Project kick-off: hand-powered hydraulic robot arm kit

Our online science-toy brand needs a table-top robot arm with six axes, worked by hand through water-filled syringes, with no battery or mains. Buyers are families and school clubs; users are ten and older. They build it themselves, indoors, with one screwdriver and no bottle of glue.

We plan 50,000 kits a year at a shop price of about €50, so the packed kit must cost us no more than €14. It travels by parcel. To keep the carton flat, no single piece may exceed 280 × 240 × 70 mm. Most returns in this category come from toys that break when a child keeps pushing at the end of travel, so that must do no harm.

What it must do:
- Lift 50 g with the jaw tips 275 mm from the axis on which the arm turns, without tipping over in any direction.
- Turn through at least 240° on its base.
- Grip things up to 40 mm wide, and turn them through at least 150°.
- Also lift a smooth, flat thing of 50 g that jaws cannot get hold of.
- Stay where it is when the user lets go.
- Ask for no more than 15 N from the hand at any control.

Limits:
- It stands loose on a table, within 300 × 240 mm, not counting the arm's reach.
- The finished robot weighs no more than 750 g.
- The water side is rated for 3 bar.
- It meets toy safety rules (EN 71), including those on lead.

Processes, suppliers and the way each axis is driven are open. I want to see the load cases first, then the layout with the alternatives you dropped, and at the end a plain verdict on every line above.

---

## What 50 g at full stretch asks of the shoulder

I estimate the moving arm at 180 g, centred 154 mm ahead of the shoulder at full stretch, with the load 312 mm ahead. The shoulder then carries 0.18 × 9.81 × 0.154 + 0.05 × 9.81 × 0.312 = 0.43 N·m. This case sizes the cylinders, the brakes and the hand force.

## Levers, because a bare syringe is too stiff and does not hold

The cheapest control is a syringe pushed by the thumb. With a 12 mm bore and the 1.7 bar that lifting needs, it takes 19 N, over the 15 N limit, and it creeps back when released. So each of the five water circuits gets a lever, with its handle at 56 mm and its crank pin at 16.8 mm.

A spring in each lever presses two rubber pads on the cheeks, 12 N each at 15 mm radius. With a friction of 0.7 that holds 2 × 12 × 0.7 × 15 = 250 N·mm, and the seals add about 100. The loaded shoulder pushes back with 10 × 1.44 × 16.8 = 240 N·mm. Lifting works against all three: 590 / 56 = 10.5 N at the handle.

## Two bores, so that 90° of lever fills the longest stroke

The lever's 90° moves its master piston by 23.0 mm. The elbow needs 33.2 mm. With equal bores it would fall short, so the masters are 12 mm and the arm's cylinders 10 mm, which gives 1.44 × 23.04 = 33.2 mm.

At 3 bar a 10 mm piston pushes with 0.3 × 78.5 = 24 N. Available against needed:
- **Shoulder:** the lever arm is 42 mm with the arm forward and 30 mm with it back, so 1.0 to 0.7 N·m against 0.43. Lifting takes 10 N plus up to 3 N of seal drag, or 1.7 bar.
- **Elbow:** at least 39 mm, so 0.9 N·m against about 0.3.
- **Wrist pitch:** at least 14 mm, so 0.34 N·m against about 0.1.

In these three, water lifts and weight brings the joint back, so one tube per joint is enough.

## A crank for the base

A sixth cylinder with a rack could turn the base. For 270° from 33 mm of stroke its pinion would have a radius of 7 mm. Suction would have to draw it back, with (7.8 − 2.5) × 7 = 37 N·mm, and I expect the loaded turntable to need over 130.

So a hand crank drives a mitre pair, a long bar and a worm under the turntable, 34 to 1. The worm's lead angle is 6°, so the base holds without a brake only if the friction of acetal on nylon stays above 0.1, which is to be tested; on a level table no weight turns it. Lock to lock takes 25.5 turns. A sprung dog under the crank should click over at 0.10 to 0.18 N·m, to spare the teeth when a child cranks on against the stop.

## Half a turn at the wrist

A cylinder on a crank arm cannot swing the tool through 180°. A rack can: on an 18-tooth pinion of module 1 it needs π × 9 = 28.3 mm. The roll cylinder lies across the wrist, and its rod is the rack. Weight does not return this axis, so suction must.

## Somewhere for the water to go when the jaws close

The grip lever can displace 12.2 mm of master stroke, but a wide object stops the jaws almost at once. A rigid circuit would block the lever or push a tube off. I put a sprung piston of the same 12 mm bore in the line, with 13 mm of travel. Its spring starts at 15 N, or 1.3 bar. The jaws need at most 0.8 bar to move, so they close first, and then the spring sets the squeeze at roughly 1 to 3 N a jaw.

The fingers ride on parallelograms, so their foam pads stay parallel. The gripper comes off whole. Beneath it a 14 mm silicone cup sits on the grip cylinder, and the same piston draws the air out.

## Few tools, many copies

The €14 aim settles the process. At 50,000 kits, nearly everything is injection moulded, and pieces repeat: all five levers share one set of tools, and the two sides of the gripper are mostly the same pieces turned over. Bought syringes would save some tools, but they lack trunnions and side nozzles, so each would need a clamp.

- **ABS** for the deck, arms, levers, rods and pins, the arms as ribbed half shells with 1.7 mm walls, which keeps the mass down.
- **PP** for the cylinders, 1.3 mm thick. At 3 bar the hoop stress is 0.3 × 6 / 1.3 = 1.4 MPa.
- **Acetal against PA6** for the worm and wheel and for the mitre pair.
- **Acetal** also for the crank's knob, since it turns in ABS and the ABS handle turns in it.
- **PC** for the wrist's clear frame and for the palm, whose latches twist on thin bars.
- **EPDM** for the piston caps, with silicone oil.
- **Unleaded mild steel** for the two 3 mm hexagon bars. They carry torque as cut, with no keyways.

Springs are coiled, and the foam is die-cut. The 37 tapping screws are bought, 2.3 mm across, 7 or 8 mm long, with one cross head.

## Outriggers for a light base

At full stretch the arm and load, 230 g, are centred 165 mm from the turning axis. On the deck's own pads alone, the worst direction gives 0.34 N·m of tipping against about 0.31 N·m of holding, so it would fall. Two outriggers in front change that to 0.24 against 0.41.

## Tubes and order of building

Six soft tubes, 4 mm outside and 2.5 mm inside, push onto barbed nozzles. One joins the grip master to the buffer. The other five rise through a hinged comb on a post, pass a clip and loop to the arm with slack for the turntable.

The builder makes the gripper, cylinders, wrist, forearm and upper arm as units. The turntable goes on the pedestal, and the long bar lies in open half-bearings in the deck before a cover closes over it. Five lever units then snap into the deck, the arm is pinned on, the circuits are filled and the gripper clips on last. For repair the gripper unclips by hand, and a lever unit lifts out once its two hooks are pried back.

## Check against the brief

- **Six axes, no battery:** met, five by lever and water, the base by crank.
- **Piece size:** met, within 280 × 240 × 70 mm. The deck is the largest in plan, 245 × 210 mm; the turntable is 63 mm tall. The parcel has yet to be laid out and drop-tested.
- **Footprint:** met, about 265 × 210 mm with the crank's sweep, against 300 × 240.
- **Mass:** about 650 g, estimated; to be weighed.
- **Reach:** met, 122 sin 30.5° + 130 + 139 − 23 = 308 mm with the jaws shut, against 275.
- **Base turn:** met, 270° against 240°.
- **Grip width and roll:** met, 48 mm and 180° of travel against 40 mm and 150°; the roll's return by suction is to be tested.
- **50 g at reach, without tipping:** the lift works out above, to be tested; not tipping is missed. The deck holds against the arm and load, but not against the hand: as a lift starts, the lever leans back at 61° and its 10.5 N also pulls the deck up, some 210 mm from the edge it tips on, and pushes it forward, 66 mm above the table. That adds 10.5 × (cos 61° × 0.21 + sin 61° × 0.066) = 1.7 N·m where 0.41 − 0.24 = 0.17 is to spare, so an unsteadied deck tips.
- **Flat things:** I expect over 2 N from the cup against 0.5 N; to be tested.
- **Staying put:** missed at the grip lever, which the filled buffer pushes back with 21 × 16.8 = 353 N·mm against 350. It needs a softer buffer spring or a stronger brake, within 15 N at the hand. The other levers are to be tested, since the brakes rest on an assumed friction.
- **Hand force:** to be tested. I expect about 11 N at a lifting lever, 13 N at the grip lever with the buffer filled, and 8 N at the oiled crank, 12 N as it clicks over. Run dry, an ABS knob could take 13 N and 21 N, which would miss, so the knob is acetal. It still needs its drop of oil, and until it has been tested dry I count a dry crank as a miss.
- **Pushing on at the stops:** to be tested.
- **3 bar:** missed. The barrels are lightly stressed, but the tubes have no clamps, which is to be tested, and nothing limits the pressure. With the arm held, (0.3 × 113 × 16.8 + 350) / 56 = 16 N at a lever already makes 3 bar. Before release, every water circuit but the grip's must get a relief that opens between 1.7 and 3 bar and gives the water back, or the circuit runs short; its room and cost have to be worked out.
- **One screwdriver, no glue:** met; the foam is self-adhesive. Whether a ten-year-old can build it is to be tried.
- **EN 71:** to be tested.
- **€14:** not costed; tools, pieces and packing have to be priced before release. Shared tools, hand power and plain hexagon bar serve it.

Two weak spots stay open. The base has about 2.4° of lost motion, or 13 mm at the jaws, and the buyer has yet to say whether that will do. Air in the roll circuit weakens its return, so a sure way to bleed it has to be worked out.

Another must go before release. Lifting pushes harder than the foam feet grip (0.65 × 9.81 × 0.8 = 5 N), so the other hand steadies the deck; suction feet must replace the deck's foam, if the buyer still calls that loose. Their size and hold have to be worked out, and tested against tipping too, on grained wood as well as on a smooth top. The model doesn't have these feet yet, nor the reliefs in the water circuits.

design.py (build123d, millimetres) builds the pieces and their assembly, and ends with product, the parts list, where each made piece names the folder of its shop programs. Its other words: bodies: what moves as one, the first standing still; joins: how the copies of a body hold; joints: a tree, each at 0 in the pose drawn; stops: copies that meet at the end of a range; loops: pins that close a linkage; couples: gears, screws, belts and cables; springs: their two ends; cables: drawn only; order: each copy with the way it comes from, and how far; show: about six seconds of the product at work; yearly: how many are made in a year; spec: the ratings, loads, sizes and flows of such a product; drives: what moves each axis; tools: tool points with their payload. Part 1 of 4:

FILE: design.py
"""A six-axis table-top robot kit. Five hand levers drive its joints through water, and a crank turns its base."""

import math

from build123d import *


# Mouldings
WALL = 1.7
RIB = 1.2
DRAFT = 0.7
PLAY = 0.2
PRESS, PC_PRESS = 0.04, 0.02
LEAD_IN = 0.3
CENTRE = (0, 0)
PEG_D, PEG_LENGTH, PEG_BOSS_D = 2.2, 2.5, 4.4
SPLIT_HOLE, SPLIT_LENGTH, SPLIT_SLIT, SPLIT_TIP, SPLIT_BARB = 3.8, 7.5, 1.3, 1.5, 0.4
FOAM, FOAM_CORNER = 2, 0.6

# Tapping screws 2.3 and their bosses
SCREW_D, LONG_SCREW, SHORT_SCREW = 2.3, 8, 7
PILOT_D, PILOT_DRAFT, CLEAR_D, HEAD_ROOM_D = 1.9, 0.55, 2.6, 5.3
BOSS_D, WELL_D, SEAT = 4.8, 7.6, 2

# Axes; the arm's side view is x to the rear and y up
SHOULDER = (23, 72)
UPPER_ARM = 122
WRIST = (-130, -3)  # from the elbow
TOOL_Z = 14  # the roll axis, above the pitch axis
LEAN, PITCH, ROLL = 8.5, 60, 6
BASE_RANGE, SHOULDER_RANGE, ELBOW_RANGE, PITCH_RANGE, ROLL_RANGE = (-135, 135), (-39, 6), (-3, 41), (-22, 76), (0, 180)

# Cylinders; a barrel's trunnions are its origin
SLAVE_BORE, MASTER_BORE, BARREL_WALL = 10, 12, 1.3
SLAVE_BARREL, MASTER_BARREL, ROLL_BARREL = 44, 39, 36
BORE_FLOOR, BARREL_END = -1.2, -2.7
NOZZLE_D, NOZZLE_BARB_D, NOZZLE_BORE, NOZZLE_LENGTH = 3.1, 3.6, 1.6, 7  # for soft tube 4 x 2.5
TRUNNION_D, TRUNNION_REACH, THROAT = 4.6, 3.7, 3.9
LUG_W, LUG_OUT, LUG_BACK, LUG_T, BUFFER_LUG_BACK = 5, 0.8, 2.5, 1.3, 5.6
COLLAR_T, COLLAR_SKIRT, COLLAR_WALL, COLLAR_TAB = 1.5, 4.2, 1.55, 2.2
LATCH_REACH, LATCH_T, LATCH_BARB = 4.4, 1, 0.35  # between a collar's halves
STRAP_HALF, STRAP_T, STRAP_BAR, STRAP_CATCH = 4.1, 1.2, 2, 0.45  # of the caps that are pushed on
CAP_LENGTH, CAP_SQUEEZE, FLANGE_T = 6.5, 0.15, 1.2
KNOB_FROM, KNOB_TO = 2, 4.3  # the rod's head inside its cap
STEM, STEM_RIB, TEE_D, TEE_HALF, TEE_BORE = 4.6, 1.8, 7, 10, 4.2
SLAVE_SHUT = 50.9  # from trunnions to tee, with the piston home
SLAVE_ROD = SLAVE_SHUT - BORE_FLOOR
MASTER_ROD = 58.5
BLADE_T, BLADE_H, BLADE_RIB_W, EYE_D = 3.2, 9, 7.6, 7.2
TUBE_D = 4

# Deck
FLOOR_Z, FLOOR_TOP, RIM_TOP = FOAM, 4, 12
DECK_HALF, DECK_REAR, DECK_FRONT, DECK_DISC = 105, 172, 38, 41
FRONT_LEDGE, REAR_LEDGE = 21, 16
SPINE_Y = -16
LANES = (-87, -55, 23, 55, 87)  # grip, roll, pitch, elbow, shoulder
CATCH_TOP, CATCH_T, CATCH_HALF, BARB = 14, 1.5, 11, 0.8
PEDESTAL_SCREWS = [(0, 33), (-28.5, -16.5), (28.5, -16.5)]
SPINE_SCREWS = [(x, SPINE_Y + y) for x in (72, 160) for y in (-14, 14)]
PEDESTAL_TOWER, SPINE_TOWER = 37, 10

# Levers
LEVER_PIVOT, MASTER_PIVOT = (135, 17), (66, 13)
LEVER_BACK, LEVER_FRONT, GRIP_LEVER_FRONT = 44, 134, 96
TAIL, TAIL_R, TAIL_BLOCK_TOP = 9, 3, 10
LEVER_HALF, FORK_HALF, CRANK, CRANK_PIN_D, GRIP_AT = 4.2, 1.8, 16.8, 3.6, 56
TENON_FROM, TENON_TO, TENON_W, TENON_HALF, TENON_LEDGE, LEVER_PEG = 52, 58.6, 4.4, 3, 57.2, (32.5, -1.2)
GRIP_D, GRIP_LENGTH = 9.5, 22
CHEEK_R, CHEEK_IN, CHEEK_SEAM, CHEEK_OUT, RAIL_TOP = 22, 6.5, 7.6, 12.5, 10
CHEEK_FLOOR, AXLE_D = 9.9, 5.8
CHEEK_FRONT, CHEEK_REAR = 55.5, 159
RAIL_OUT, RAIL_KEY = 11.2, (96, 108)  # the key under each rail stands in a slot of the deck
BRAKE_R, BRAKE_ANGLE, BRAKE_TUBE_D, STOP_D = 15, -42, 9, 4.5
PAD_D, PAD_T, PAD_SPIGOT, PAD_SQUEEZE = 6, 4.5, 2, 0.3

# Base drive: a mitre pair, the long bar, and a worm under the turntable
MODULE, TEETH, WHEEL_TEETH, BACKLASH = 1.25, 16, 34, 0.25
PITCH_R, WHEEL_R = MODULE * TEETH / 2, MODULE * WHEEL_TEETH / 2
WORM_R, WORM_HALF, WORM_HUB = 6, 8, 10.9
BAR_AF, BAR_Z, BAR_HOLE = 3, 16, 3.8
LONG_BAR, SHORT_BAR = 197, 24
BAR_PLAY, CRUSH_D, CRUSH_LENGTH, CRUSH = 0.1, 0.8, 2, 0.03  # the bars' sockets, and how far their crush ribs stand into a bar
MITRE_FACE, MITRE_HUB = 3, 4
WORM_SADDLE, MID_SADDLE, SADDLE_T = 12, 99, 2  # along the bar from the worm
KNOB_X, KNOB_D, KNOB_TOP, KNOB_TURN = 186, 28, 44.6, 236.25
KNOB_STEP, KNOB_SINK = 8.5, 0.9  # the top of the dog's bearing, and the room that dog, bar and knob have to sink
KNOB_JOURNAL_D, KNOB_LEDGE = 11.6, 31
DOG_D, DOG_T, DOG_JOURNAL_D, DOG_SOCKET, DETENT_H, DETENT_SLOPE = 9.6, 4, 6.4, 9, 0.7, 45
HANDLE_R, HANDLE_H, HANDLE_RELIEF = 16, 13.5, 1.3
HANDLE_SHANK, HANDLE_LEG, HANDLE_BARB = 6, 1.9, 0.55
SPINE_TOP, SPINE_HALF, SPINE_STEP, SPINE_SKIRT, SPINE_BLOCK, TRAY_FLOOR = 36, 13, 20, 20.5, 46, 26.5
BUFFER_PIVOT, BUFFER_STROKE, BUFFER_REST = (81, 37), 13, 0.4

# Pedestal and turntable
PEDESTAL_R, PEDESTAL_BOTTOM, PEDESTAL_TOP = 45, 5.5, 48
FOOT_ANGLES, FOOT_TIP, FOOT_TOP, FOOT_SCREW_R = (133, 227), 74, 17, 48
TABLE_R, TABLE_BOTTOM, TABLE_TOP = 50, 48.6, 61
POST_D, POST_END, SPIGOT_AF, WHEEL_HALF = 12, 23.6, 10, 4
STOP_R, STOP_HALF_ANGLE, STOP_FLOOR = 13, 15.65, 44
CHEEK_SCREWS_X, SHOULDER_CHEEK_IN, SHOULDER_CHEEK_OUT = (3.5, 35), 13.3, 20.5
LIFT_FOOT, LIFT_Y, LIFT_TEE = (-28, 70), 23.5, (0, 48)  # the shoulder's cylinder
LIFT_TEE_D, LIFT_BOSS = 8.6, 6.5  # its tee, and from the rod's axis to the face of the upper arm's bracket
BAYONET_W, BAYONET_OUT, BAYONET_T, BAYONET_WAY = 2.4, 1.4, 2.4, 105  # the lug on that rod's tee, and the angle of its keyway
PIN_HEAD_D, PIN_HEAD_T, SHOULDER_PIN_Y = 10.5, 4, 18
PIN_D, PIN_GRIP, JOURNAL_D, JOURNAL_LENGTH = 6, 10, 7.2, 4.7

# Tube guide
GUIDE_Y, COMB_PIVOT, COMB_LEAN, COMB_PEG_D = -2, (72, 89), 7, 3
POST_HALF, POST_HEAD_HALF, POST_SCREW = 10, 13, (57, 5)
COMB_HALF, COMB_TOP, COMB_BAR, COMB_PITCH, COMB_TUBE_Z = 16.5, 34, 24, 5.4, 3

# Upper arm; z is toward the two-lever side
UPPER_SEAM, UPPER_NEAR, UPPER_FAR, UPPER_BASE = 4, 13, -4, -13
UPPER_OUTLINE = [(0, 0, 17), (117.5, 48, -100), (-18, 95, 40), (15.5, 124, 5), (0, UPPER_ARM, 11.5), (-10.5, 107, -4), (44, 40, 60), (-3, 10, 16)]
UPPER_STEP, HOOD_FOOT, HOOD_TOP = 54.5, 41, 68
BRACKET, BRACKET_R, BRACKET_IN, BRACKET_FAR = (-33.5, 58), 8.3, 6.7, -17
UPPER_SCREWS = [(-10.5, 47), (10, 59)]
UPPER_PEGS = [(11, 6), (8.5, 76), (2, 101)]
HANGER_SCREWS, HANGER_FACE = [(15.8, 124), (14.5, 88)], -9
ELBOW_PIN_D, ELBOW_CAP_D, ELBOW_SPIGOT_D = 10, 16.5, 7

# Forearm, about the elbow
BEAM_HALF, BEAM_TOP, BEAM_BOTTOM, BEAM_END = 9, 12, -10, -13.5
ROOT_R, ROOT_IN, ROOT_OUT, RING_OUT, RAMP = 12, -4.3, -21, -24, (-22, -38)
ELBOW_TEE, TEE_BOSS_R, TEE_BOSS_OUT = (-45, -5), 8, 14
BAND_OUTLINE, BAND_HALF = [(-118.5, -13), (-103.5, -13), (-89, 13.5), (-104, 13.5)], 11
FOREARM_SCREWS, FOREARM_PEGS = [(-18.6, -6.8), (-99, 3.5)], [(-66, -4.5), (-44, 6.4)]
HOLDER_X, CLIP_AT = (-76, -63), (-10, -12)
NOSE_HALF, NOSE_EYE_R, MAST, MAST_R = 7, 7.5, (-78, 31), 5.2
NOSE_SCREW, NOSE_PEGS = (-111.5, 2), [(-93, 18.5)]
YOKE_IN, YOKE_OUT, YOKE_REACH, YOKE_DROP, YOKE_END = 10.3, 12.4, 74.8, 15, 19
YOKE_SCREWS, HORN_PEG_D = [(12.5, 10.4), (-52, 3.4)], 4
YOKE_RAILS = (-44, -3)

# Wrist; x runs along the tool, z is up
HORN = (-5, 20.5)
TUBE_EYE, TUBE_EYE_D = (-3.9, 12.5), 5.6  # leads the gripper's tube out through an ear
WRIST_HALF, WRIST_REAR, WRIST_FRONT, WRIST_NOSE = 14.5, 4, 55, 12.8
CRADLE_BOTTOM, CRADLE_RIM, FRAME_TOP, COVER_TOP = -9, 5, 24.5, 32.6
EAR_IN, EAR_OUT, WRIST_PIN_Y = 7.3, 9.5, 13
WRIST_SCREWS = [(x, y) for x in (23.5, 48.5) for y in (-9.4, 9.4)]
JOURNALS_X, GRIP_BARREL_X = (17.5, 42.5), 17
RACK_MODULE, PINION_TEETH, PINION_X, PINION_HALF, PINION_HUB = 1, 18, 36, 3, 5.3
PINION_ARM, PINION_ARM_HALF, PINION_ARM_T, PINION_BARB = 8.3, 1.2, 0.8, 0.45  # the pinion's sprung arms, and the barrel's barbs behind them
RACK_HALF, RACK_TEETH, RACK_TIP, ROLL_MOUTH = 2.5, 11, 4, -9.5
RACK_BOX = (27, 45, 16, 29.6)  # x from, x to, z from, z to

# Gripper, about the roll axis
PALM_REAR, PALM_FRONT, PALM_HALF, PALM_T, WING_T = 55.4, 73, 11.6, 10, 5.5
SNOUT_END, SNOUT_HALF, SNOUT_T, SPRING_SEAT = 97, 5.2, 5, 95.6
PALM_PEG, PALM_ROOM = (77, 6.2), 71
ROCKER_X, ROCKER_HALF, ROCKER_UNDER, ROCKER_BAR, ROCKER_CATCH = 64, 2.5, 8.3, 1.4, 0.6  # the gripper's latch
KNUCKLE_T, KNUCKLE_SCREW, KNUCKLE_PEG = 12.5, (65.5, 16), (61.2, 22)
INNER_PIVOT, OUTER_PIVOT, LINK, LINK_PIN_D, LINK_HALF = (67, 25), (67, 37), 38.5, 3, 3.8
JAW_GAP, JAW_OFFSET, FINGER, FINGER_HALF, FINGER_EAR, FINGER_SEAT = 48, 7.5, 38, 6, 8, 6.5
JAW_SLACK, OVERTRAVEL = 3, 1.7  # the jaws open this much further, and the rod can go this far past shut, to take up the pins' play
FINGER_PIN_D, FINGER_HEAD_D = 4.1, 5
DRIVE_ARM, DRIVE_SKEW, DRIVE_LINK, DRIVE_Z = 8, 34, 32, (5.2, 8.2)
CROSS_REAR, CROSS_HALF, CROSS_PEG_D, CROSS_KEEL = 70, 3.5, 3.4, 4

# Suction cup and its holder, from the grip barrel's mouth
MOUNT_HALF, MOUNT_WIDE, MOUNT_SKIRT, MOUNT_LIP, MOUNT_TOP = 5.5, 7.9, 3.8, 4.3, 5.5
CUP_D, CUP_PLUG_D, CUP_NECK_D, CUP_FLOOR, CUP_RIM = 14, 9, 7.4, 7.3, 8.5
GRIP_STEM_D, STEM_TIP, CUP_BEAD = 4.4, 3.5, 2.4

# Coil springs: wire, outside diameter, free length, active coils
BRAKE_SPRING = (0.7, 5.6, 14.4, 5)  # 12 N on each pad
KNOB_SPRING = (1, 8.8, 14.3, 4)  # 24 N on the dog as it rides over
RETURN_SPRING = (0.35, 4.6, 33, 12)  # 1.5 N with the jaws open, 3.5 N with them shut
BUFFER_SPRING = (0.9, 10.4, 58, 14)  # 15 to 22 N

# Sizes that follow from those above
MASTER_R, SLAVE_R = MASTER_BORE / 2 + BARREL_WALL, SLAVE_BORE / 2 + BARREL_WALL
LINK_SPACING = OUTER_PIVOT[1] - INNER_PIVOT[1]
CHEEK_SCREW_Y = (SHOULDER_CHEEK_IN + SHOULDER_CHEEK_OUT) / 2 - 0.2
CHEEK_SCREWS = [(x, side * CHEEK_SCREW_Y) for side in (-1, 1) for x in CHEEK_SCREWS_X]
BAR_SKEW = math.degrees(math.atan2(SPINE_Y, KNOB_X) + math.asin((WORM_R + WHEEL_R) / math.hypot(KNOB_X, SPINE_Y)))  # the long bar is tangent to the wheel
BAR_RUN = math.sqrt(KNOB_X ** 2 + SPINE_Y ** 2 - (WORM_R + WHEEL_R) ** 2)  # from the worm to the knob's axis
BAR_FROM, GEAR_SADDLE = BAR_RUN - PITCH_R + MITRE_FACE - LONG_BAR, BAR_RUN - PITCH_R - MITRE_HUB - PLAY - SADDLE_T / 2
WHEEL_TURN = BAR_SKEW - 90 + 180 / WHEEL_TEETH  # a gap faces the worm
LIFT_TEE_END = LIFT_Y + PLAY + BAYONET_T + 0.6
SHORT_BAR_Z = BAR_Z + PITCH_R - MITRE_FACE - DOG_SOCKET
KEY_AT = PINION_X - GRIP_BARREL_X
PINION_R = RACK_MODULE * PINION_TEETH / 2
ROLL_STROKE = math.radians(ROLL_RANGE[1] - ROLL_RANGE[0]) * PINION_R
RACK_LENGTH, RACK_BACK = RACK_TIP - ROLL_MOUTH + ROLL_BARREL - BORE_FLOOR, 2.7
YOKE_TIP = (SLAVE_BARREL - SLAVE_SHUT - YOKE_REACH, -YOKE_DROP)
BRAKE_SPRING_FITTED = 2 * (CHEEK_FLOOR - PAD_T + PAD_SQUEEZE)
KNOB_SPRING_FITTED = BAR_Z + PITCH_R - MITRE_FACE - DOG_T - KNOB_STEP
BUFFER_SPRING_FITTED = MASTER_BARREL - BUFFER_REST - CAP_LENGTH - FLANGE_T
RETURN_SPRING_FITTED = SPRING_SEAT - CROSS_REAR - WALL
GRIP_MOUTH = GRIP_BARREL_X + SLAVE_BARREL
LINK_OPEN, LINK_SHUT = (math.degrees(math.asin((gap / 2 + JAW_OFFSET - INNER_PIVOT[1]) / LINK)) for gap in (JAW_GAP + JAW_SLACK, 0))
CROSS_OPEN, CROSS_SHUT = (INNER_PIVOT[0] + DRIVE_ARM * math.cos(a) + math.sqrt(DRIVE_LINK ** 2 - (INNER_PIVOT[1] + DRIVE_ARM * math.sin(a)) ** 2)
                          for a in (math.radians(LINK_OPEN + DRIVE_SKEW), math.radians(LINK_SHUT + DRIVE_SKEW)))
GRIP_STROKE = CROSS_SHUT - CROSS_OPEN + OVERTRAVEL


def outline(*corners):
    """A face through corners (x, y), or (x, y, radius) where one is rounded."""
    points, ends = [Vector(*c[:2]) for c in corners], []
    for k, corner in enumerate(corners):
        here = points[k]
        back, on = (points[k - 1] - here).normalized(), (points[(k + 1) % len(points)] - here).normalized()
        radius, half = corner[2] if len(corner) > 2 else 0, math.acos(back.dot(on)) / 2
        crown = here + (back + on).normalized() * (radius / math.sin(half) - radius) if radius else here
        ends.append((here + back * radius / math.tan(half), crown, here + on * radius / math.tan(half)))
    return joined(ends)


def belt(*wheels):
    """A face wrapped anticlockwise round circles (x, y, radius); a negative radius is hollow, none is a corner."""
    wheels, normals, ends = [(Vector(*w[:2]), w[2] if len(w) > 2 else 0) for w in wheels], [], []
    for (a, ra), (b, rb) in zip(wheels, wheels[1:] + wheels[:1]):
        normals.append(math.atan2((b - a).Y, (b - a).X) - math.acos((ra - rb) / (b - a).length))
    for k, (centre, radius) in enumerate(wheels):
        turn = (normals[k] - normals[k - 1]) % math.tau - math.tau * (radius < 0)
        ends.append([centre + Vector(math.cos(t), math.sin(t)) * radius for t in (normals[k - 1], normals[k - 1] + turn / 2, normals[k])])
    return joined(ends)


def joined(arcs):
    """A face bounded by arcs (start, middle, end) and the straight lines between them."""
    edges = []
    for (start, middle, end), after in zip(arcs, arcs[1:] + arcs[:1]):
        if (end - start).length > 1e-6:
            edges.append(Edge.make_three_point_arc(start, middle, end))
        if (after[0] - end).length > 1e-6:
            edges.append(Edge.make_line(end, after[0]))
    face = Face(Wire(edges))
    return face if face.normal_at().Z > 0 else -face


def disc(d, at=(0, 0)):
    return Face(Wire.make_circle(d / 2, Plane((*at[:2], 0))))


def rect(x0, x1, y0, y1, radius=0):
    return outline((x0, y0, radius), (x1, y0, radius), (x1, y1, radius), (x0, y1, radius))


def strip(a, b, width):
    """A rib's plan from a to b."""
    a, b = Vector(*a[:2]), Vector(*b[:2])
    side = (b - a).normalized().cross(Vector(0, 0, width / 2))
    return outline(*(tuple(p)[:2] for p in (a + side, b + side, b - side, a - side)))


def inset(face, by):
    return Face(face.outer_wire().offset_2d(-by, Kind.INTERSECTION))


def prism(face, z0, z1, draft=DRAFT, edge=0, bevel=0):
    """The face, laid at z0 and drawn to z1 with draft; its far edge may be rounded or bevelled."""
    solid = Solid.extrude(face.moved(Pos(0, 0, z0)), (0, 0, z1 - z0))
    way = 1 if z1 > z0 else -1
    if draft:
        walls = [f for f in solid.faces() if abs(f.normal_at().Z) < 0.5]
        solid = solid.draft(walls, Plane((0, 0, z0), z_dir=(0, 0, way)), draft)
    if edge or bevel:
        rim = solid.faces().sort_by(Axis.Z)[-1 if way > 0 else 0].outer_wire().edges()
        solid = solid.fillet(edge, rim) if edge else solid.chamfer(bevel, None, rim)
    return solid


def pad(faces, z0, z1, on=Plane.XY, mode=Mode.ADD, within=None, **form):
    """Adds drafted extrusions to the part being built, from z0 to z1 above the plane."""
    solids = [on.location * prism(face, z0, z1, **form) for face in (faces if isinstance(faces, list) else [faces])]
    add([s for solid in solids for s in (solid & within).solids()] if within else solids, mode=mode)


def pocket(faces, z0, z1, **form):
    """Cuts drafted pockets, with their mouths at z0 and their floors at z1."""
    pad(faces, z0, z1, mode=Mode.SUBTRACT, **form)


def seats(d, places, z0, z1, on=Plane.XY, draft=DRAFT):
    """Cuts round seats with a lead-in at their mouths."""
    way, slope = toward(z0, z1), math.tan(math.radians(draft))
    hole = turned((0, z0), (d / 2 + LEAD_IN, z0), (d / 2 - slope * LEAD_IN, z0 + way * LEAD_IN), (d / 2 - slope * abs(z1 - z0), z1), (0, z1))
    cut(*(on.location * Pos(*at) * hole for at in places))


def hex_socket(z0, z1):
    """A socket for a bar, with a lead-in at its mouth. The bar slides in, and is pressed by hand between three crush ribs at the far end."""
    way = toward(z0, z1)
    lead = turned((0, z0), (BAR_AF / 2 + 0.5, z0), (BAR_AF / 2 - 0.2, z0 + 0.7 * way), (0, z0 + 0.7 * way))
    ribs = [prism(disc(CRUSH_D, polar((BAR_AF + CRUSH_D) / 2 - CRUSH, angle)), z1, z1 - way * CRUSH_LENGTH, draft=0, bevel=0.1) for angle in (30, 150, 270)]
    return prism(hexagon(BAR_AF + BAR_PLAY), z0, z1, draft=0).fuse(lead).cut(*ribs)


def turned(*profile, on=Plane.XY):
    """A solid of revolution about the plane's z, from corners (r, z) or (r, z, radius)."""
    return on.location * Solid.revolve(Plane.XZ.location * outline(*profile), 360, Axis.Z)


def polar(radius, angle, centre=(0, 0)):
    return centre[0] + radius * math.cos(math.radians(angle)), centre[1] + radius * math.sin(math.radians(angle))


def hexagon(af):
    return outline(*(polar(af / math.sqrt(3), 60 * k) for k in range(6)))


def flipped(corners):
    """The corners mirrored in y, and still anticlockwise."""
    return [(c[0], -c[1], *c[2:]) for c in reversed(corners)]


def drawn_both_ways(face, half, **form):
    """The face drawn to either side of the parting plane."""
    return prism(face, 0, half, **form).fuse(prism(face, 0, -half, **form))


def profile(face, y0, y1):
    """A side view, x and z, drawn without draft from y0 to y1."""
    return Solid.extrude(Plane.XZ.offset(-y0).location * face, (0, y1 - y0, 0))


def rod(d, z0, z1, on=Plane.XY):
    return on.location * prism(disc(d), z0, z1, draft=0)


def cut(*solids):
    add(list(solids), mode=Mode.SUBTRACT)


def toward(a, b):
    return 1 if b > a else -1


def hollow(face, rim, top, wall=WALL):
    """Cores a half shell of that outline from its rim."""
    pocket(inset(face, wall), rim, top - toward(rim, top) * wall)


def screw_wells(places, rim, top, within=None):
    """Counterbored wells that reach from a shell's outer face to its rim."""
    way = toward(rim, top)
    pad([disc(WELL_D + abs(top - rim) / 40, at) for at in places], top - way * RIB, rim, within=within)
    pocket([disc(HEAD_ROOM_D + abs(top - rim) / 40, at) for at in places], top + way, rim + way * SEAT)
    pocket([disc(CLEAR_D, at) for at in places], rim + way * SEAT, rim, draft=0)


def pilots(places, mouth, floor, **form):
    pocket([disc(PILOT_D, at) for at in places], mouth, floor, draft=PILOT_DRAFT, **form)


def screw_bosses(places, rim, top, within=None):
    """Bosses with pilot holes, from a shell's floor to its rim."""
    way = toward(rim, top)
    pad([disc(BOSS_D, at) for at in places], top - way * RIB, rim, within=within)
    pilots(places, rim, top - way * WALL)


def pegs(places, rim, top, male):
    """Locating pegs on one half of a shell, or their sockets on the other."""
    way = toward(rim, top)
    pad([disc(PEG_BOSS_D, at) for at in places], top - way * RIB, rim)
    if male:
        pad([disc(PEG_D - 0.1, at) for at in places], rim, rim - way * PEG_LENGTH, draft=0, bevel=0.3)
    else:
        seats(PEG_D, places, rim, rim + way * (PEG_LENGTH + 0.3), draft=0)


def snap_shank(d, grip, journal_d, journal_length):
    """A slit shank that hangs from z = 0, with two barbs beyond its grip; it starts with a thicker journal."""
    r, tip = d / 2, -grip - 2.6
    slit = prism(rect(-d, d, 1.5 - r, r - 1.5), -2, tip - 1, draft=0)
    shank = turned((0, 0.5), (journal_d / 2, 0.5), (journal_d / 2, 0.3 - journal_length), (r, -journal_length), (r, -grip - 1.4), (r - 0.5, tip), (0, tip))
    barbs = turned((0, -grip), (r + 0.55, -grip), (r + 0.55, -grip - 0.6), (r - 0.5, tip), (0, tip)) & prism(rect(-0.7 * r, 0.7 * r, -d, d), 0, tip, draft=0)
    return shank.fuse(*barbs.solids()).cut(slit)


def split_pin(grip, journal_d=0, journal_length=0, d=SPLIT_HOLE - 0.1, slit=SPLIT_SLIT, barb=SPLIT_BARB):
    """A small shank that hangs from z = 0; its round-ended slit is open along x, and two barbs lie beyond its grip. It may start with a thicker journal."""
    r, tip = d / 2, -grip - SPLIT_TIP
    root = [(journal_d / 2, 0.5), (journal_d / 2, 0.3 - journal_length), (r, -journal_length)] if journal_d else [(r, 0.5)]
    shank = turned((0, 0.5), *root, (r, -grip), (r - 0.2, tip), (0, tip))
    cone = turned((0, -grip), (r + barb, -grip), (r + barb, -grip - 0.3), (r - 0.2, tip), (0, tip))
    barbs = cone & prism(rect(-1, 1, -d, d), 0, tip, draft=0)
    return shank.fuse(*barbs.solids()).cut(Plane.YZ.location * prism(rect(-slit / 2, slit / 2, tip - 2, SPLIT_LENGTH - grip - 0.1, 0.5), -d, d, draft=0))


def gear_outline(module, count, cone=0):
    """Involute teeth of 20 degrees with one tooth on +x. With a cone angle: a bevel gear's section through its pitch circle."""
    sin, cos, pressure = math.sin(math.radians(cone)), math.cos(math.radians(cone)), math.radians(20)
    pitch = module * count / 2 / cos
    base, root, tip = pitch * math.cos(pressure), pitch - 1.25 * module, pitch + module

    def point(tooth, flank, radius):
        roll = math.acos(min(base / radius, 1))
        half = (math.pi * module / 2 - BACKLASH / 2) / (2 * pitch) + math.tan(pressure) - pressure - math.tan(roll) + roll
        reach = radius * cos / (1 - (radius - pitch) * sin * sin / (pitch * cos * cos))
        return Vector(*polar(reach, 360 * tooth / count + flank * math.degrees(half) / cos))

    arcs, flank = [], (base, (2 * base + tip) / 3, tip)
    for k in range(count):
        arcs += [[point(k, -1, root)] * 3, [point(k, -1, r) for r in flank], [point(k, 1, r) for r in flank[::-1]], [point(k, 1, root)] * 3]
    return joined(arcs)


# Cylinders

def hose_nipple(on):
    """A barbed nozzle that stands on the plane."""
    r, barb = NOZZLE_D / 2, NOZZLE_LENGTH - 3
    return turned((0, -1), (r + 0.5, -1), (r + 0.5, 1), (r, 1.4), (r, barb), (NOZZLE_BARB_D / 2, barb), (r, NOZZLE_LENGTH), (0, NOZZLE_LENGTH), on=on)


def barrel(bore, length, side_nozzle=False, end_nozzle=False, trunnions=False, lug_back=LUG_BACK):
    """A clear barrel along z, with two lugs at its mouth."""
    r = bore / 2 + BARREL_WALL
    with BuildPart() as part:
        add(turned((0, BARREL_END - 0.2), (r, BARREL_END, 1), (r, length), (0, length)))
        pad(rect(-LUG_W / 2, LUG_W / 2, length - lug_back, length - lug_back + LUG_T), -r - LUG_OUT, r + LUG_OUT, on=Plane.YZ, draft=0)
        if trunnions:
            for side in (1, -1):
                pad(disc(TRUNNION_D), side * (r - 1.2), side * (r + TRUNNION_REACH), on=Plane.XZ, bevel=0.2)
        if side_nozzle:
            add(hose_nipple(Plane.YZ.offset(r)))
            cut(side_passage(bore, length))
        if end_nozzle:
            add(hose_nipple(Plane.YX.offset(-BARREL_END)))
            cut(end_passage())
        cut(barrel_bore(bore, length))
    return part.part


def side_passage(bore, length):
    return rod(NOZZLE_BORE, bore / 2 - 1, bore / 2 + BARREL_WALL + NOZZLE_LENGTH, on=Plane.YZ).cut(barrel_bore(bore, length)).solid()


def end_passage():
    return rod(NOZZLE_BORE, BARREL_END - NOZZLE_LENGTH, BORE_FLOOR - 0.4)


def barrel_bore(bore, length):
    """Parallel where the seal runs, and opening toward the mouth. A groove in the floor lets the water under a piston that is home."""
    lead = 9 if bore == MASTER_BORE else 3
    room = turned((0, BORE_FLOOR), (bore / 2, BORE_FLOOR), (bore / 2, length - lead), (bore / 2 + 0.35, length), (0, length))
    return room.fuse(prism(rect(1.5 - bore / 2, bore / 2 - 1.5, -1, 1, 0.8), BORE_FLOOR, BORE_FLOOR - 0.4))


def make_master_barrel():
    return barrel(MASTER_BORE, MASTER_BARREL, side_nozzle=True, trunnions=True)


def make_buffer_barrel():
    """Two pips keep the piston off the floor: the water comes in at the end, and passes under it to the gripper."""
    with BuildPart() as part:
        add(barrel(MASTER_BORE, MASTER_BARREL, side_nozzle=True, end_nozzle=True, trunnions=True, lug_back=BUFFER_LUG_BACK))
        pad([rect(-0.7, 0.7, side * 1.05, side * 2.6) for side in (1, -1)], BORE_FLOOR - 1, BUFFER_REST, draft=0)
    return part.part


def make_slave_barrel():
    return barrel(SLAVE_BORE, SLAVE_BARREL, side_nozzle=True, trunnions=True)


def make_roll_barrel():
    return barrel(SLAVE_BORE, ROLL_BARREL, side_nozzle=True)


def make_wrist_barrel():
    """For pitch and grip; the rib keys the roll pinion, and two barbs hold it on."""
    ledge = KEY_AT - PINION_ARM - PLAY
    barb = [(SLAVE_R - 0.3, ledge - 2.4), (SLAVE_R + PINION_BARB, ledge - 0.3), (SLAVE_R + PINION_BARB, ledge), (SLAVE_R - 0.3, ledge)]
    with BuildPart() as part:
        add(barrel(SLAVE_BORE, SLAVE_BARREL, end_nozzle=True))
        pad(rect(-0.8, 0.8, KEY_AT - 3, KEY_AT + 3), SLAVE_R - 0.5, SLAVE_R + 0.6, on=Plane.YZ, draft=0)
        pad([outline(*((side * y, z) for y, z in barb)) for side in (1, -1)], -PINION_ARM_HALF, PINION_ARM_HALF, on=Plane.YZ, draft=0)
    return part.part


def piston_cap(bore):
    """A rubber cap with a conical nose and two narrow sealing ribs. It is fitted with silicone oil, and drags 2 to 3 N; suction draws a slave back with up to 7.8."""
    rib, waist, knob, neck = bore / 2 + CAP_SQUEEZE, bore / 2 - 0.4, bore / 2 - 2.2, bore / 2 - 3.1
    ribs = [corner for z in (1.9, 5.5) for corner in ((waist, z - 0.7), (rib, z - 0.2, 0.4), (rib, z + 0.2, 0.4), (waist, z + 0.7))]
    with BuildPart() as part:
        add(turned((0, 0), (1.2, 0), *ribs, (waist, CAP_LENGTH), (0, CAP_LENGTH)))
        cut(turned((0, KNOB_FROM), (knob - 0.6, KNOB_FROM), (knob, KNOB_FROM + 0.8), (knob, KNOB_TO), (neck, KNOB_TO), (neck, CAP_LENGTH), (0, CAP_LENGTH)))
    return part.part


def make_large_piston_seal():
    return piston_cap(MASTER_BORE)


def make_small_piston_seal():
    return piston_cap(SLAVE_BORE)


def piston_head(bore):
    """The knob that a cap is stretched over, and the flange behind it; z = 0 is the cap's nose."""
    flange, knob, neck, back = bore / 2 - 0.3, bore / 2 - 2.2, bore / 2 - 3.1, CAP_LENGTH + FLANGE_T
    return turned((0, KNOB_FROM), (knob - 0.6, KNOB_FROM + 0.04), (knob, KNOB_FROM + 0.8), (knob, KNOB_TO), (neck, KNOB_TO), (neck, CAP_LENGTH),
                  (flange, CAP_LENGTH + 0.05), (flange, back - 0.05), (0, back + 0.05))


def tee_plane():
    return Plane.XZ.shift_origin((0, 0, SLAVE_ROD))


def slave_stem():
    """A piston head and a ribbed stem; the shoulder at its top meets the collar when the piston is home."""
    add(piston_head(SLAVE_BORE))
    pad([rect(-STEM / 2, STEM / 2, -STEM_RIB / 2, STEM_RIB / 2), rect(-STEM_RIB / 2, STEM_RIB / 2, -STEM / 2, STEM / 2)], CAP_LENGTH + 0.5, SLAVE_ROD, draft=0)
    pad(rect(-TEE_D / 2 + 0.3, TEE_D / 2 - 0.3, -STEM_RIB / 2, STEM_RIB / 2), SLAVE_BARREL + COLLAR_T - BORE_FLOOR, SLAVE_ROD, draft=0)


def make_slave_piston_rod():
    """For elbow and pitch; two half shells shut its hollow tee in."""
    with BuildPart() as part:
        slave_stem()
        add(turned((0, -TEE_HALF), (TEE_D / 2, -TEE_HALF + 0.1, 0.6), (TEE_D / 2, TEE_HALF - 0.1, 0.6), (0, TEE_HALF), on=tee_plane()))
        cut(tee_core())
    return part.part


def make_shoulder_piston_rod():
    """Its tee runs on as a journal through the upper arm's boss, and a lug locks behind that like a bayonet."""
    r, lug = TEE_D / 2, LIFT_Y + PLAY
    with BuildPart() as part:
        slave_stem()
        add(turned((0, -TEE_HALF), (LIFT_TEE_D / 2, -TEE_HALF + 0.1, 2), (LIFT_TEE_D / 2, LIFT_BOSS - 0.1), (r + 0.15, LIFT_BOSS - 0.1), (r, LIFT_Y),
                   (r, LIFT_TEE_END - 0.1, 0.3), (0, LIFT_TEE_END), on=tee_plane()))
        pad(rect(-BAYONET_W / 2, BAYONET_W / 2, 0, r + BAYONET_OUT, 0.3), lug, lug + BAYONET_T, on=tee_plane(), draft=0)
        cut(tee_core(LIFT_TEE_END))
    return part.part


def tee_core(end=TEE_HALF):
    return tee_plane().location * prism(disc(TEE_BORE), end + 1, WALL - TEE_HALF, draft=0.6)


def make_master_piston_rod():
    """A tall blade with side ribs, and an eye for the lever's crank pin."""
    start, taper = CAP_LENGTH + 0.5, MASTER_ROD - 20
    blade = belt((-BLADE_H / 2, start), (BLADE_H / 2, start), (BLADE_H / 2, taper), (0, MASTER_ROD, EYE_D / 2), (-BLADE_H / 2, taper))
    with BuildPart() as part:
        add(piston_head(MASTER_BORE))
        add(profile(blade, -BLADE_T / 2, BLADE_T / 2))
        rib = outline((-BLADE_RIB_W / 2, start), (BLADE_RIB_W / 2, start), (BLADE_RIB_W / 2, taper - 10), (1, taper - 5), (-1, taper - 5), (-BLADE_RIB_W / 2, taper - 10))
        pad(rib, -0.8, 0.8, on=Plane.YZ, draft=0)
        for side in (1, -1):
            seats(CRANK_PIN_D + PLAY, [(0, MASTER_ROD)], side * BLADE_T / 2, 0, on=Plane.XZ, draft=0)
    return part.part


def collar_half(bore):
    """Two of them close on a barrel's mouth from the sides, so that its lugs stand in their windows; the loop of each snaps over the other's barb.
    z = 0 is the mouth, and x = 0 the seam."""
    r, across = bore / 2 + BARREL_WALL, Plane.YZ
    out, middle = r + COLLAR_WALL, (COLLAR_T - COLLAR_SKIRT) / 2
    face, tip = out + 0.1, -LATCH_REACH - 1.4
    loop = outline((2, out - 1), (0, out - 1), (0, face), (tip + 0.4, face), (tip, face + 0.3), (tip, face + LATCH_T), (2, face + LATCH_T + 0.1))
    barb = outline((0, 1 - out), (0, -out), (LATCH_REACH - 2, -out - 0.05), (LATCH_REACH - 0.4, -face - LATCH_BARB), (LATCH_REACH, -face - LATCH_BARB), (LATCH_REACH, 2 - out))
    with BuildPart() as part:
        pad(rect(-out, out, -COLLAR_SKIRT, COLLAR_T), 0, out + 1, on=across, draft=0.6, within=prism(disc(2 * out), -2 * COLLAR_SKIRT, COLLAR_T, draft=0, bevel=0.4))
        pad(loop, -COLLAR_SKIRT + 0.3, COLLAR_T - 0.3, draft=0)
        pocket(rect(-LATCH_REACH - 0.1, 3, out, out + 2), middle - 1.2, middle + 1.2, draft=0)
        pad(barb, middle - 1.05, middle + 1.05, draft=0)
        pocket(rect(-out, out, -2 * COLLAR_SKIRT, 0.08), 0, out, on=across, draft=0.6, within=rod(2 * r + 0.2, -2 * COLLAR_SKIRT, 1))
        pocket(rect(-LUG_W / 2 - 0.15, LUG_W / 2 + 0.15, -LUG_BACK - 0.1, LUG_T - LUG_BACK + PLAY), out + 1, 0, on=across, draft=0)
    return part.part


def rod_guide(*ribs):
    """Cuts half of the way for a ribbed rod into a collar's lid; each rib is its size across and along the seam."""
    for depth, width in ribs:
        pocket(rect(-width / 2 - PLAY, width / 2 + PLAY, -0.5, COLLAR_T + 0.5), 0, depth / 2 + 0.15, on=Plane.YZ)


def make_slave_collar():
    """Half a collar, with a tab under its window."""
    ring = rod(2 * (SLAVE_R + COLLAR_WALL), -2 * COLLAR_SKIRT, 0).cut(rod(2 * SLAVE_R + 0.2, -2 * COLLAR_SKIRT, 0))
    with BuildPart() as part:
        add(collar_half(SLAVE_BORE))
        pad(rect(-3.4, 3.4, -COLLAR_SKIRT - COLLAR_TAB, -LUG_BACK - 0.3, 0.8), 0, 2 * SLAVE_R, on=Plane.YZ, draft=0, within=ring)
        rod_guide((STEM, STEM_RIB), (STEM_RIB, STEM))
    return part.part


def make_master_collar():
    """Half a collar; two gussets steady the rod's blade."""
    heel, beside = 1, BLADE_T / 2 + PLAY
    gusset = outline((heel, COLLAR_T - 0.5), (MASTER_R, COLLAR_T - 0.5), (MASTER_R, COLLAR_T), (heel + 0.8, COLLAR_T + 4), (heel, COLLAR_T + 4))
    with BuildPart() as part:
        add(collar_half(MASTER_BORE))
        rod_guide((BLADE_H, BLADE_T), (2 * heel - 0.3, BLADE_RIB_W))
        pad([rect(side * (beside + 0.1), side * (beside + 1.3), 0, 2 * COLLAR_SKIRT) for side in (1, -1)], heel, MASTER_R + 1, on=Plane.YZ, draft=0.6, within=profile(gusset, -9, 9))
    return part.part


def straps(r, lug_back, root, top):
    """Two U-shaped springs that are pushed over a barrel's lugs, and hang free from the root; their lead-in opens wider than the lugs stand."""
    inner, end = r + LUG_OUT - STRAP_CATCH, -lug_back - STRAP_BAR
    pad(rect(-inner - STRAP_T, inner + STRAP_T, -STRAP_HALF, STRAP_HALF), end, top, draft=0.6)
    pocket([rect(-inner, inner, -STRAP_HALF - 1.2, STRAP_HALF + 1.2)] + [rect(-2 * r, 2 * r, side * STRAP_HALF, side * (STRAP_HALF + 1.2)) for side in (1, -1)], end, root, draft=0.6)
    cut(profile(outline((-inner - 0.7, end), (inner + 0.7, end), (inner - 0.1, end + 1.5), (0.1 - inner, end + 1.5)), -STRAP_HALF - 0.1, STRAP_HALF + 0.1))
    pocket([rect(side * (inner - 0.6), side * 2 * r, -LUG_W / 2 - PLAY, LUG_W / 2 + PLAY) for side in (1, -1)], top, -lug_back - 0.1, draft=0.6)


def make_buffer_cap():
    """Pushed on against the spring, which is why it is one piece. z = 0 is the barrel's mouth."""
    skirt = BUFFER_LUG_BACK + STRAP_BAR
    with BuildPart() as part:
        pad(disc(2 * (MASTER_R + COLLAR_WALL)), -skirt, COLLAR_T, bevel=0.4)
        seats(2 * MASTER_R + 0.4, [CENTRE], -skirt, 0)
        straps(MASTER_R, BUFFER_LUG_BACK, 0, COLLAR_T)
        pad(disc(10), COLLAR_T, COLLAR_T + 2.5, bevel=0.6)
        pad(disc(7), COLLAR_T, COLLAR_T + 6, bevel=0.5)
        pad([strip(polar(4, angle), polar(7.4, angle), RIB) for angle in (45, 135, 225, 315)], COLLAR_T, COLLAR_T + 2, draft=0)
        pocket(disc(GRIP_STEM_D + 0.5), 0, COLLAR_T + 6)
        pocket(rect(-0.6, 0.6, -4, 4), COLLAR_T + 6, COLLAR_T + 3.5, draft=0)
    return part.part


def make_buffer_plunger():
    """Its ribs meet the cap before the spring is solid; its nose rests on the pips in the barrel."""
    stop = MASTER_BARREL - BUFFER_REST - BUFFER_STROKE
    with BuildPart() as part:
        add(piston_head(MASTER_BORE))
        pad([rect(-3.8, 3.8, -0.8, 0.8), rect(-0.8, 0.8, -3, 3)], CAP_LENGTH + 0.5, stop, draft=0)
        add(turned((0, CAP_LENGTH + 0.5), (GRIP_STEM_D / 2 - 0.1, CAP_LENGTH + 0.5), (GRIP_STEM_D / 2 - 0.1, MASTER_BARREL + 7.5, 0.8), (0, MASTER_BARREL + 7.5)))
    return part.part


def coil(size, length):
    wire, outer, *_ = size
    with BuildPart() as part:
        pad(disc(outer), 0, length, draft=0)
        pocket(disc(outer - 2 * wire), 0, length, draft=0)
    return part.part


def make_brake_spring():
    return coil(BRAKE_SPRING, BRAKE_SPRING_FITTED)


def make_knob_spring():
    """Stands round the dog's journal. Presses the dog into the clutch gear, and that gear against its ring in the spine."""
    return coil(KNOB_SPRING, KNOB_SPRING_FITTED)


def make_buffer_spring():
    return coil(BUFFER_SPRING, BUFFER_SPRING_FITTED)


def make_return_spring():
    """Opens the jaws, and keeps the crosshead on the grip rod."""
    return coil(RETURN_SPRING, RETURN_SPRING_FITTED)


# Levers

def tenon(more):
    return rect(-(TENON_W + more) / 2, (TENON_W + more) / 2, -TENON_HALF - more / 2, TENON_HALF + more / 2)


def lever_half(side):
    """x runs from the pivot to the grip. The fork takes the master's rod, the cross tube the brake; the tail meets the deck's blocks."""
    brake, bore = polar(BRAKE_R, BRAKE_ANGLE), AXLE_D + 0.3 if side > 0 else WELL_D + 0.6
    face = belt((0, 0, 7), (*brake, BRAKE_TUBE_D / 2 + 0.4), (24.5, -7.6), (36, 7, 14), (TENON_FROM, -3.3), (TENON_FROM, 3.2), (27, 4.8), (22, 6.6))
    barb = outline((TENON_LEDGE, -1.5), (TENON_LEDGE, -2.55), (TENON_LEDGE + 0.3, -2.55), (TENON_TO - 0.3, -2), (TENON_TO - 0.3, -1.5))
    with BuildPart() as part:
        pad(face, 0, side * LEVER_HALF, edge=1)
        pad([rect(19.6, 22.4, 4, 9.4, 0.5), rect(21.6, 24.4, -11, -5, 0.5)], 0, side * LEVER_HALF * 0.7, draft=0)
        pad(belt((0, 0, TAIL_R), (-TAIL, 0, TAIL_R)), side * FORK_HALF, side * LEVER_HALF, draft=0)
        pad(tenon(-0.05), TENON_FROM - 1, TENON_TO, on=Plane.YZ, bevel=0.3, within=prism(rect(0, 70, -9, 9), 0, side * 9))
        pad(barb, 0, side * 1.5, draft=0)  # on a prong that a slit sets free
        pocket(rect(TENON_FROM, TENON_TO + 1, -1, -0.1), 0, side * TENON_HALF, draft=0)
        pad(rect(23.5, 29, -4.4, -1.2, 0.5), side * (LEVER_HALF - 1), side * (LEVER_HALF + 1), bevel=0.3)
        pad(outline((28.5, 3), (28.5, 5.6), (42, 6.4, 20), (TENON_FROM - 0.5, 3.6), (TENON_FROM - 0.5, 2.5)), 0, side * FORK_HALF, draft=0, bevel=0.4)
        pocket(rect(30.5, 32.5, 3.6, 8), 0, side * 0.6, draft=0)
        pocket(outline((-9, -9), (4, -9), (11, -4.6), (22, -4.6, 3), (28, 1), (28, 11), (-9, 11)), 0, side * FORK_HALF, draft=0)
        pocket(outline((36.3, -5.4), (45, -3.6), (50, -2.2), (50, 1.9), (36.3, 2.8)), 0, side * (LEVER_HALF - 1.3), draft=0)
        pad(disc(CRANK_PIN_D, (CRANK, 0)), side * (FORK_HALF + 1), side * 0.1, draft=0, bevel=0.3)
        pad(disc(bore + 3.2), side * (LEVER_HALF - 1), side * (CHEEK_FLOOR - PLAY))
        seats(bore, [CENTRE], side * (CHEEK_FLOOR - PLAY), side * FORK_HALF)
        pad(disc(BRAKE_TUBE_D, brake), side * (LEVER_HALF - 1), side * (CHEEK_FLOOR - 0.6))
        seats(PAD_D + 0.45, [brake], side * (CHEEK_FLOOR - 0.6), 0)
        if side > 0:
            pad(disc(PEG_D - 0.1, LEVER_PEG), 0, -PEG_LENGTH, draft=0, bevel=0.3)
        else:
            seats(PEG_D, [LEVER_PEG], 0, -PEG_LENGTH - 0.3, draft=0)
    return part.part


def make_lever_left():
    return lever_half(1)


def make_lever_right():
    return lever_half(-1)


def grip_window():
    """The slide that forms the window for the lever's barb, on the side toward the deck."""
    return Plane.YZ.location * prism(rect(-1.8, 1.8, TENON_LEDGE - GRIP_AT - PLAY, TENON_TO - GRIP_AT + 0.1), -GRIP_D / 2 - 1, 0.2 - TENON_W / 2)


def make_lever_grip():
    """A capsule along y, cored from below round its socket."""
    r, half = GRIP_D / 2, GRIP_LENGTH / 2
    with BuildPart() as part:
        add(turned((0, -half), (r, -half + 0.3, 3.6), (r, half - 0.3, 3.6), (0, half), on=Plane.XZ))
        pocket(rect(-r, r, -LEVER_HALF - 0.3, LEVER_HALF + 0.3), -r - 1, TENON_FROM - GRIP_AT)
        pocket(tenon(0), TENON_FROM - 1 - GRIP_AT, TENON_TO - GRIP_AT + 0.3)
        cut(grip_window())
        pocket([rect(-2, 2, side * 5.7, side * (half - 2.6), 1.2) for side in (1, -1)], -r, r - 2.4)
    return part.part


def make_brake_pad():
    """Its spigot is pressed into the spring's end, so that two pads and their spring go into a lever as one."""
    wire, outer, *_ = BRAKE_SPRING
    with BuildPart() as part:
        pad(disc(PAD_D), 0, PAD_T, draft=0)
        pad(disc(outer - 2 * wire + 0.1), 0, -PAD_SPIGOT, draft=0, bevel=0.5)
    return part.part


def lever_cheek(side):
    """A dished disc for the lever and its brake, and a rail forward to the master's trunnion. x and y are the deck's x and z.
    A screw through the axle ties two cheeks against the brake's spring, and two spacers keep them parallel."""
    x, z = LEVER_PIVOT
    lug_x, lug_z = MASTER_PIVOT
    rim, seam, face = side * CHEEK_IN, side * CHEEK_SEAM, side * CHEEK_OUT
    dish = belt((x, z, CHEEK_R), (x - CHEEK_R, FLOOR_TOP), (x + CHEEK_R, FLOOR_TOP))
    lug = belt((lug_x, lug_z, 8), (lug_x - 8, FLOOR_TOP), (lug_x + 8, FLOOR_TOP))
    toes = [rect(CHEEK_FRONT, lug_x - 6, FLOOR_TOP, CATCH_TOP), rect(x + CHEEK_R - 1.5, CHEEK_REAR, FLOOR_TOP, CATCH_TOP)]
    clear = 2 * math.degrees(math.asin((BRAKE_TUBE_D + STOP_D) / 4 / BRAKE_R))
    stops = [polar(BRAKE_R, angle + BRAKE_ANGLE, LEVER_PIVOT) for angle in (LEVER_BACK - clear, LEVER_FRONT + clear)]
    with BuildPart() as part:
        pad([dish, lug], seam, face, edge=1)
        pad(dish, seam, rim)
        pad([rect(lug_x + 6, x - CHEEK_R + 1.5, FLOOR_TOP, RAIL_TOP), *toes], seam, side * RAIL_OUT)
        pad(rect(*RAIL_KEY, FLOOR_Z + PLAY, FLOOR_TOP + 1, 0.3), seam, side * RAIL_OUT)  # takes the hand's push off the deck's hooks
        pocket(inset(dish, WALL), rim, side * CHEEK_FLOOR)
        hollow(lug, rim, face)
        pad(disc(TRUNNION_D + 3.2, MASTER_PIVOT), face - side * RIB, seam)
        seats(TRUNNION_D + 0.3, [MASTER_PIVOT], seam, face - side * 1.2)
        pad([disc(STOP_D + 0.05, at) for at in stops], face - side * RIB, rim)
        pad([rect(x - CHEEK_R + 0.3, x - CHEEK_R + 2.3, FLOOR_TOP + 0.3, 15), rect(x + CHEEK_R - 2.3, x + CHEEK_R - 0.3, FLOOR_TOP + 0.3, 11)], face - side * RIB, 0)
        if side > 0:
            pad(disc(AXLE_D, LEVER_PIVOT), face - RIB, 0, bevel=0.3)
            pilots([LEVER_PIVOT], 0, CHEEK_FLOOR)
        else:
            screw_wells([LEVER_PIVOT], 0, face)
    return part.part


def make_cheek_left():
    return lever_cheek(1)


def make_cheek_right():
    return lever_cheek(-1)


# Deck, spine and base drive

def catch(x, way, y):
    """A hook on the deck's floor at x whose barb points that way, over a cheek's toe."""
    back, tip, ledge, top = x - way * CATCH_T, x + way * (PLAY + BARB), CATCH_TOP + 0.15, CATCH_TOP + 3.5
    side = outline((back - way * 0.3, FLOOR_TOP - 1), (x - way * 0.15, FLOOR_TOP - 1), (x, ledge), (tip, ledge), (tip, ledge + 0.8), (x - way * 0.4, top), (back, top))
    return (profile(side, y - 15, y + 15) & prism(rect(x - 5, x + 5, y - CATCH_HALF, y + CATCH_HALF), FLOOR_TOP - 1, top + 1)).solid()

def bar_plane():
    """The plan of the long bar: x runs along it, from the worm to the knob."""
    return Plane((*polar(WORM_R + WHEEL_R, BAR_SKEW - 90), 0), x_dir=(*polar(1, BAR_SKEW), 0), z_dir=(0, 0, 1))


def bar_saddle(x, z0):
    """A cross wall from z0 to the long bar's axis, with half its bearing."""
    thick = SADDLE_T + abs(z0 - BAR_Z) / 60
    wall = prism(rect(x - thick / 2, x + thick / 2, -5, 5), z0, BAR_Z, draft=0.6)
    return bar_plane().location * wall.cut(rod(BAR_HOLE, x - 3, x + 3, on=Plane.YZ.shift_origin((0, 0, BAR_Z))))


def make_deck():
    """The tray under the levers, with a ledge along its front and rear; its tongue is the pedestal's floor."""
    corners = [(DECK_REAR - 3, DECK_HALF - 3, 3), (DECK_FRONT + 3, DECK_HALF - 3, 3), (16, 36)]
    wings = belt((KNOB_X, SPINE_Y, 17.5), *corners, *flipped(corners))
    front = [(18, 42), (30, 31), (42, 31), (52, 66), (52, DECK_HALF - 0.5), (DECK_FRONT + 1.5, DECK_HALF - 0.5, 2)]
    pocket_plan = [(27, 50), (41, 45), (48, 68), (48, 98), (41.5, 98)]
    rear = [[(174, 5), (196.5, 5), (DECK_REAR - 1, DECK_HALF - 0.5, 2), (163, DECK_HALF - 0.5)], [(163, -DECK_HALF + 0.5), (DECK_REAR - 1, -DECK_HALF + 0.5, 2), (194.5, -37), (174, -37)]]
    slots = [strip((181, 22), (175.5, 47), 3), strip((173.5, 56), (168.5, 81), 3), strip((179, -49), (174.5, -64), 3), strip((172.5, -70), (168.5, -85), 3)]
    collar_plan = [(18.5, 40), (32, 30), (44, 30), (40, 40), (21, 48)]
    ledges = [(outline(*plan), FRONT_LEDGE) for plan in (front, flipped(front))] + [(outline(*plan), REAR_LEDGE) for plan in rear]
    blocks = [(LANES[0], GRIP_LEVER_FRONT, 1), (LANES[1], lever_angle(LEVER_ANGLES[1], STROKES[1][1]), 1), (LANES[4], lever_angle(LEVER_ANGLES[4], STROKES[4][0]), -1)]
    knob = (KNOB_X, SPINE_Y)
    drum = prism(disc(2 * PEDESTAL_R + 2.6), 2 * FRONT_LEDGE, FLOOR_TOP, draft=0.6)
    with BuildPart() as part:
        pad(wings, FLOOR_Z, RIM_TOP)
        pocket(inset(wings, WALL + 0.2), RIM_TOP, FLOOR_TOP)
        for face, top in ledges:
            pad(face, FLOOR_TOP, top, bevel=1)
        pad([outline(*plan) for plan in (collar_plan, flipped(collar_plan))], FLOOR_TOP, FRONT_LEDGE + 6, within=prism(disc(2 * PEDESTAL_R + 8.6), FLOOR_TOP, 2 * FRONT_LEDGE))
        for face, top in ledges:
            pad(inset(face, WALL), FLOOR_Z, top - WALL - 2 * (top == FRONT_LEDGE), mode=Mode.SUBTRACT, within=prism(rect(0, 250, -150, 150), 0, 40, draft=0).cut(prism(disc(2 * PEDESTAL_R + 8), 0, 40)))
        cut(drum)
        pad(disc(2 * DECK_DISC), FLOOR_Z, FLOOR_TOP, draft=0)
        pad(rect(30, 60, GUIDE_Y + POST_HALF + 2, 31), FLOOR_TOP, FRONT_LEDGE + 6, within=prism(disc(2 * PEDESTAL_R + 6.2), FLOOR_TOP, 2 * FRONT_LEDGE).cut(drum))
        pocket([outline(*plan) for plan in (pocket_plan, flipped(pocket_plan))], FRONT_LEDGE, FRONT_LEDGE - 2, draft=0)
        for side in (1, -1):
            pad(disc(11, (41, side * 72)), FRONT_LEDGE - 2.5, FRONT_LEDGE + 1, bevel=0.6)
            pocket(disc(7.5, (41, side * 72)), FLOOR_Z, FRONT_LEDGE - 0.8)
            pad([strip((x0, side * y0), (x1, side * y1), RIB + 0.2) for x0, y0, x1, y1 in ((25.6, 50.5, 32.6, 73.5), (42, 43.5, 48.7, 66))], FRONT_LEDGE - 0.5, FRONT_LEDGE + 2.4, draft=0, bevel=0.3)
            pad(rect(33.5, 38.5, side * 53, side * 57.5), FRONT_LEDGE - 2.5, FRONT_LEDGE - 1.2, draft=0)
        pocket(slots, REAR_LEDGE, REAR_LEDGE - 3, draft=0)
        pad([rect(76, 150, y + side * (CHEEK_OUT + 0.15), y + side * (CHEEK_OUT + 1.55)) for y in LANES for side in (1, -1)], FLOOR_TOP, FLOOR_TOP + 3, draft=0)
        hooks = [(x, way, y) for y in LANES for x, way in ((CHEEK_FRONT - PLAY, 1), (CHEEK_REAR + PLAY, -1))]
        add([catch(*hook) for hook in hooks])
        pocket([rect(x - way * 0.14, x + way * 2.4, y - CATCH_HALF - 0.5, y + CATCH_HALF + 0.5) for x, way, y in hooks], FLOOR_Z, FLOOR_TOP, draft=0)
        for places, top in ((PEDESTAL_SCREWS, PEDESTAL_TOWER), (SPINE_SCREWS, SPINE_TOWER)):
            pad([disc(WELL_D + 1.2 + top / 40, at) for at in places], FLOOR_TOP, top)
            pocket([disc(HEAD_ROOM_D + 0.6 + top / 40, at) for at in places], FLOOR_Z, top - SEAT)
            pocket([disc(CLEAR_D, at) for at in places], top, top - SEAT, draft=0)
        pocket([rect(RAIL_KEY[0] - 0.1, RAIL_KEY[1] + 0.1, y + side * (CHEEK_SEAM - 0.3), y + side * (RAIL_OUT + 0.3)) for y in LANES for side in (1, -1)], FLOOR_TOP, FLOOR_Z, draft=0)
        add([bar_saddle(x, FLOOR_TOP) for x in (-WORM_SADDLE, WORM_SADDLE, MID_SADDLE, GEAR_SADDLE)])
        pad([rect(end * WORM_SADDLE, end * (WORM_SADDLE + 8.5), side * 3, side * 4.6) for end in (1, -1) for side in (1, -1)], FLOOR_TOP, BAR_Z - 0.5, on=bar_plane())  # take the worm's thrust
        pad(rect(BAR_FROM - 2.1, BAR_FROM - 0.2, -5, 5), FLOOR_TOP, BAR_Z + 2, on=bar_plane())  # ends the bar's travel
        pad([rect(GEAR_SADDLE - 0.9, GEAR_SADDLE + 0.9, side * BAR_HOLE / 2, side * 4.7) for side in (1, -1)], BAR_Z, BAR_Z + 2.8, on=bar_plane(), draft=0)
        for y, angle, way in blocks:  # three levers end their travel here, short of the cheeks' posts
            reach = polar(-TAIL, angle, LEVER_PIVOT)[0] + way * (TAIL_R - 0.02)
            pad([rect(reach, LEVER_PIVOT[0] + way * (CHEEK_R - 2.8), y + side * (FORK_HALF + 0.2), y + side * LEVER_HALF) for side in (1, -1)], FLOOR_TOP, TAIL_BLOCK_TOP)
        pad([strip(knob, polar(12.5, angle, knob), 1.4) for angle in range(-120, 121, 60)], FLOOR_TOP, FLOOR_TOP + 2.9, draft=0)
        pad(disc(DOG_JOURNAL_D + 3.6, knob), FLOOR_TOP, KNOB_STEP)
        seats(DOG_JOURNAL_D + 0.3, [knob], KNOB_STEP, FLOOR_TOP)
    return part.part


def buffer_seat():
    """The slide that forms the snap seats of the buffer's trunnions."""
    return snap_seat(BUFFER_PIVOT, SPINE_Y - SPINE_HALF - 40, SPINE_Y + SPINE_HALF + 1)


def snap_seat(at, y0, y1):
    """A seat along y for a trunnion, with two ledges and a funnel above it. Two slits let its rear ear spring; the front one takes the load."""
    (x, z), r = at, (TRUNNION_D + PLAY) / 2
    flank = [(r, 1.5), (THROAT / 2, 1.5), (THROAT / 2, 2.2), (r + 0.5, 5), (r + 0.5, 9)]
    corners = [(x + out, z + up) for out, up in flank] + [(x - out, z + up) for out, up in flank[::-1]]
    slits = [rect(x + r - 1.4, x + r, z - 8.7, z), rect(x + r + 2.3, x + r + 3.7, z - 8.7, z + 9), rect(x, x + r + 3, z + 8, z + 9)]
    faces = [belt((x, z, r), corners[0], corners[-1]), outline((x - 1, z), (x + 1, z), *corners[1:-1]), *slits]
    seat, *rest = (profile(face, y0, y1) for face in faces)
    return seat.fuse(*rest).clean().solid()
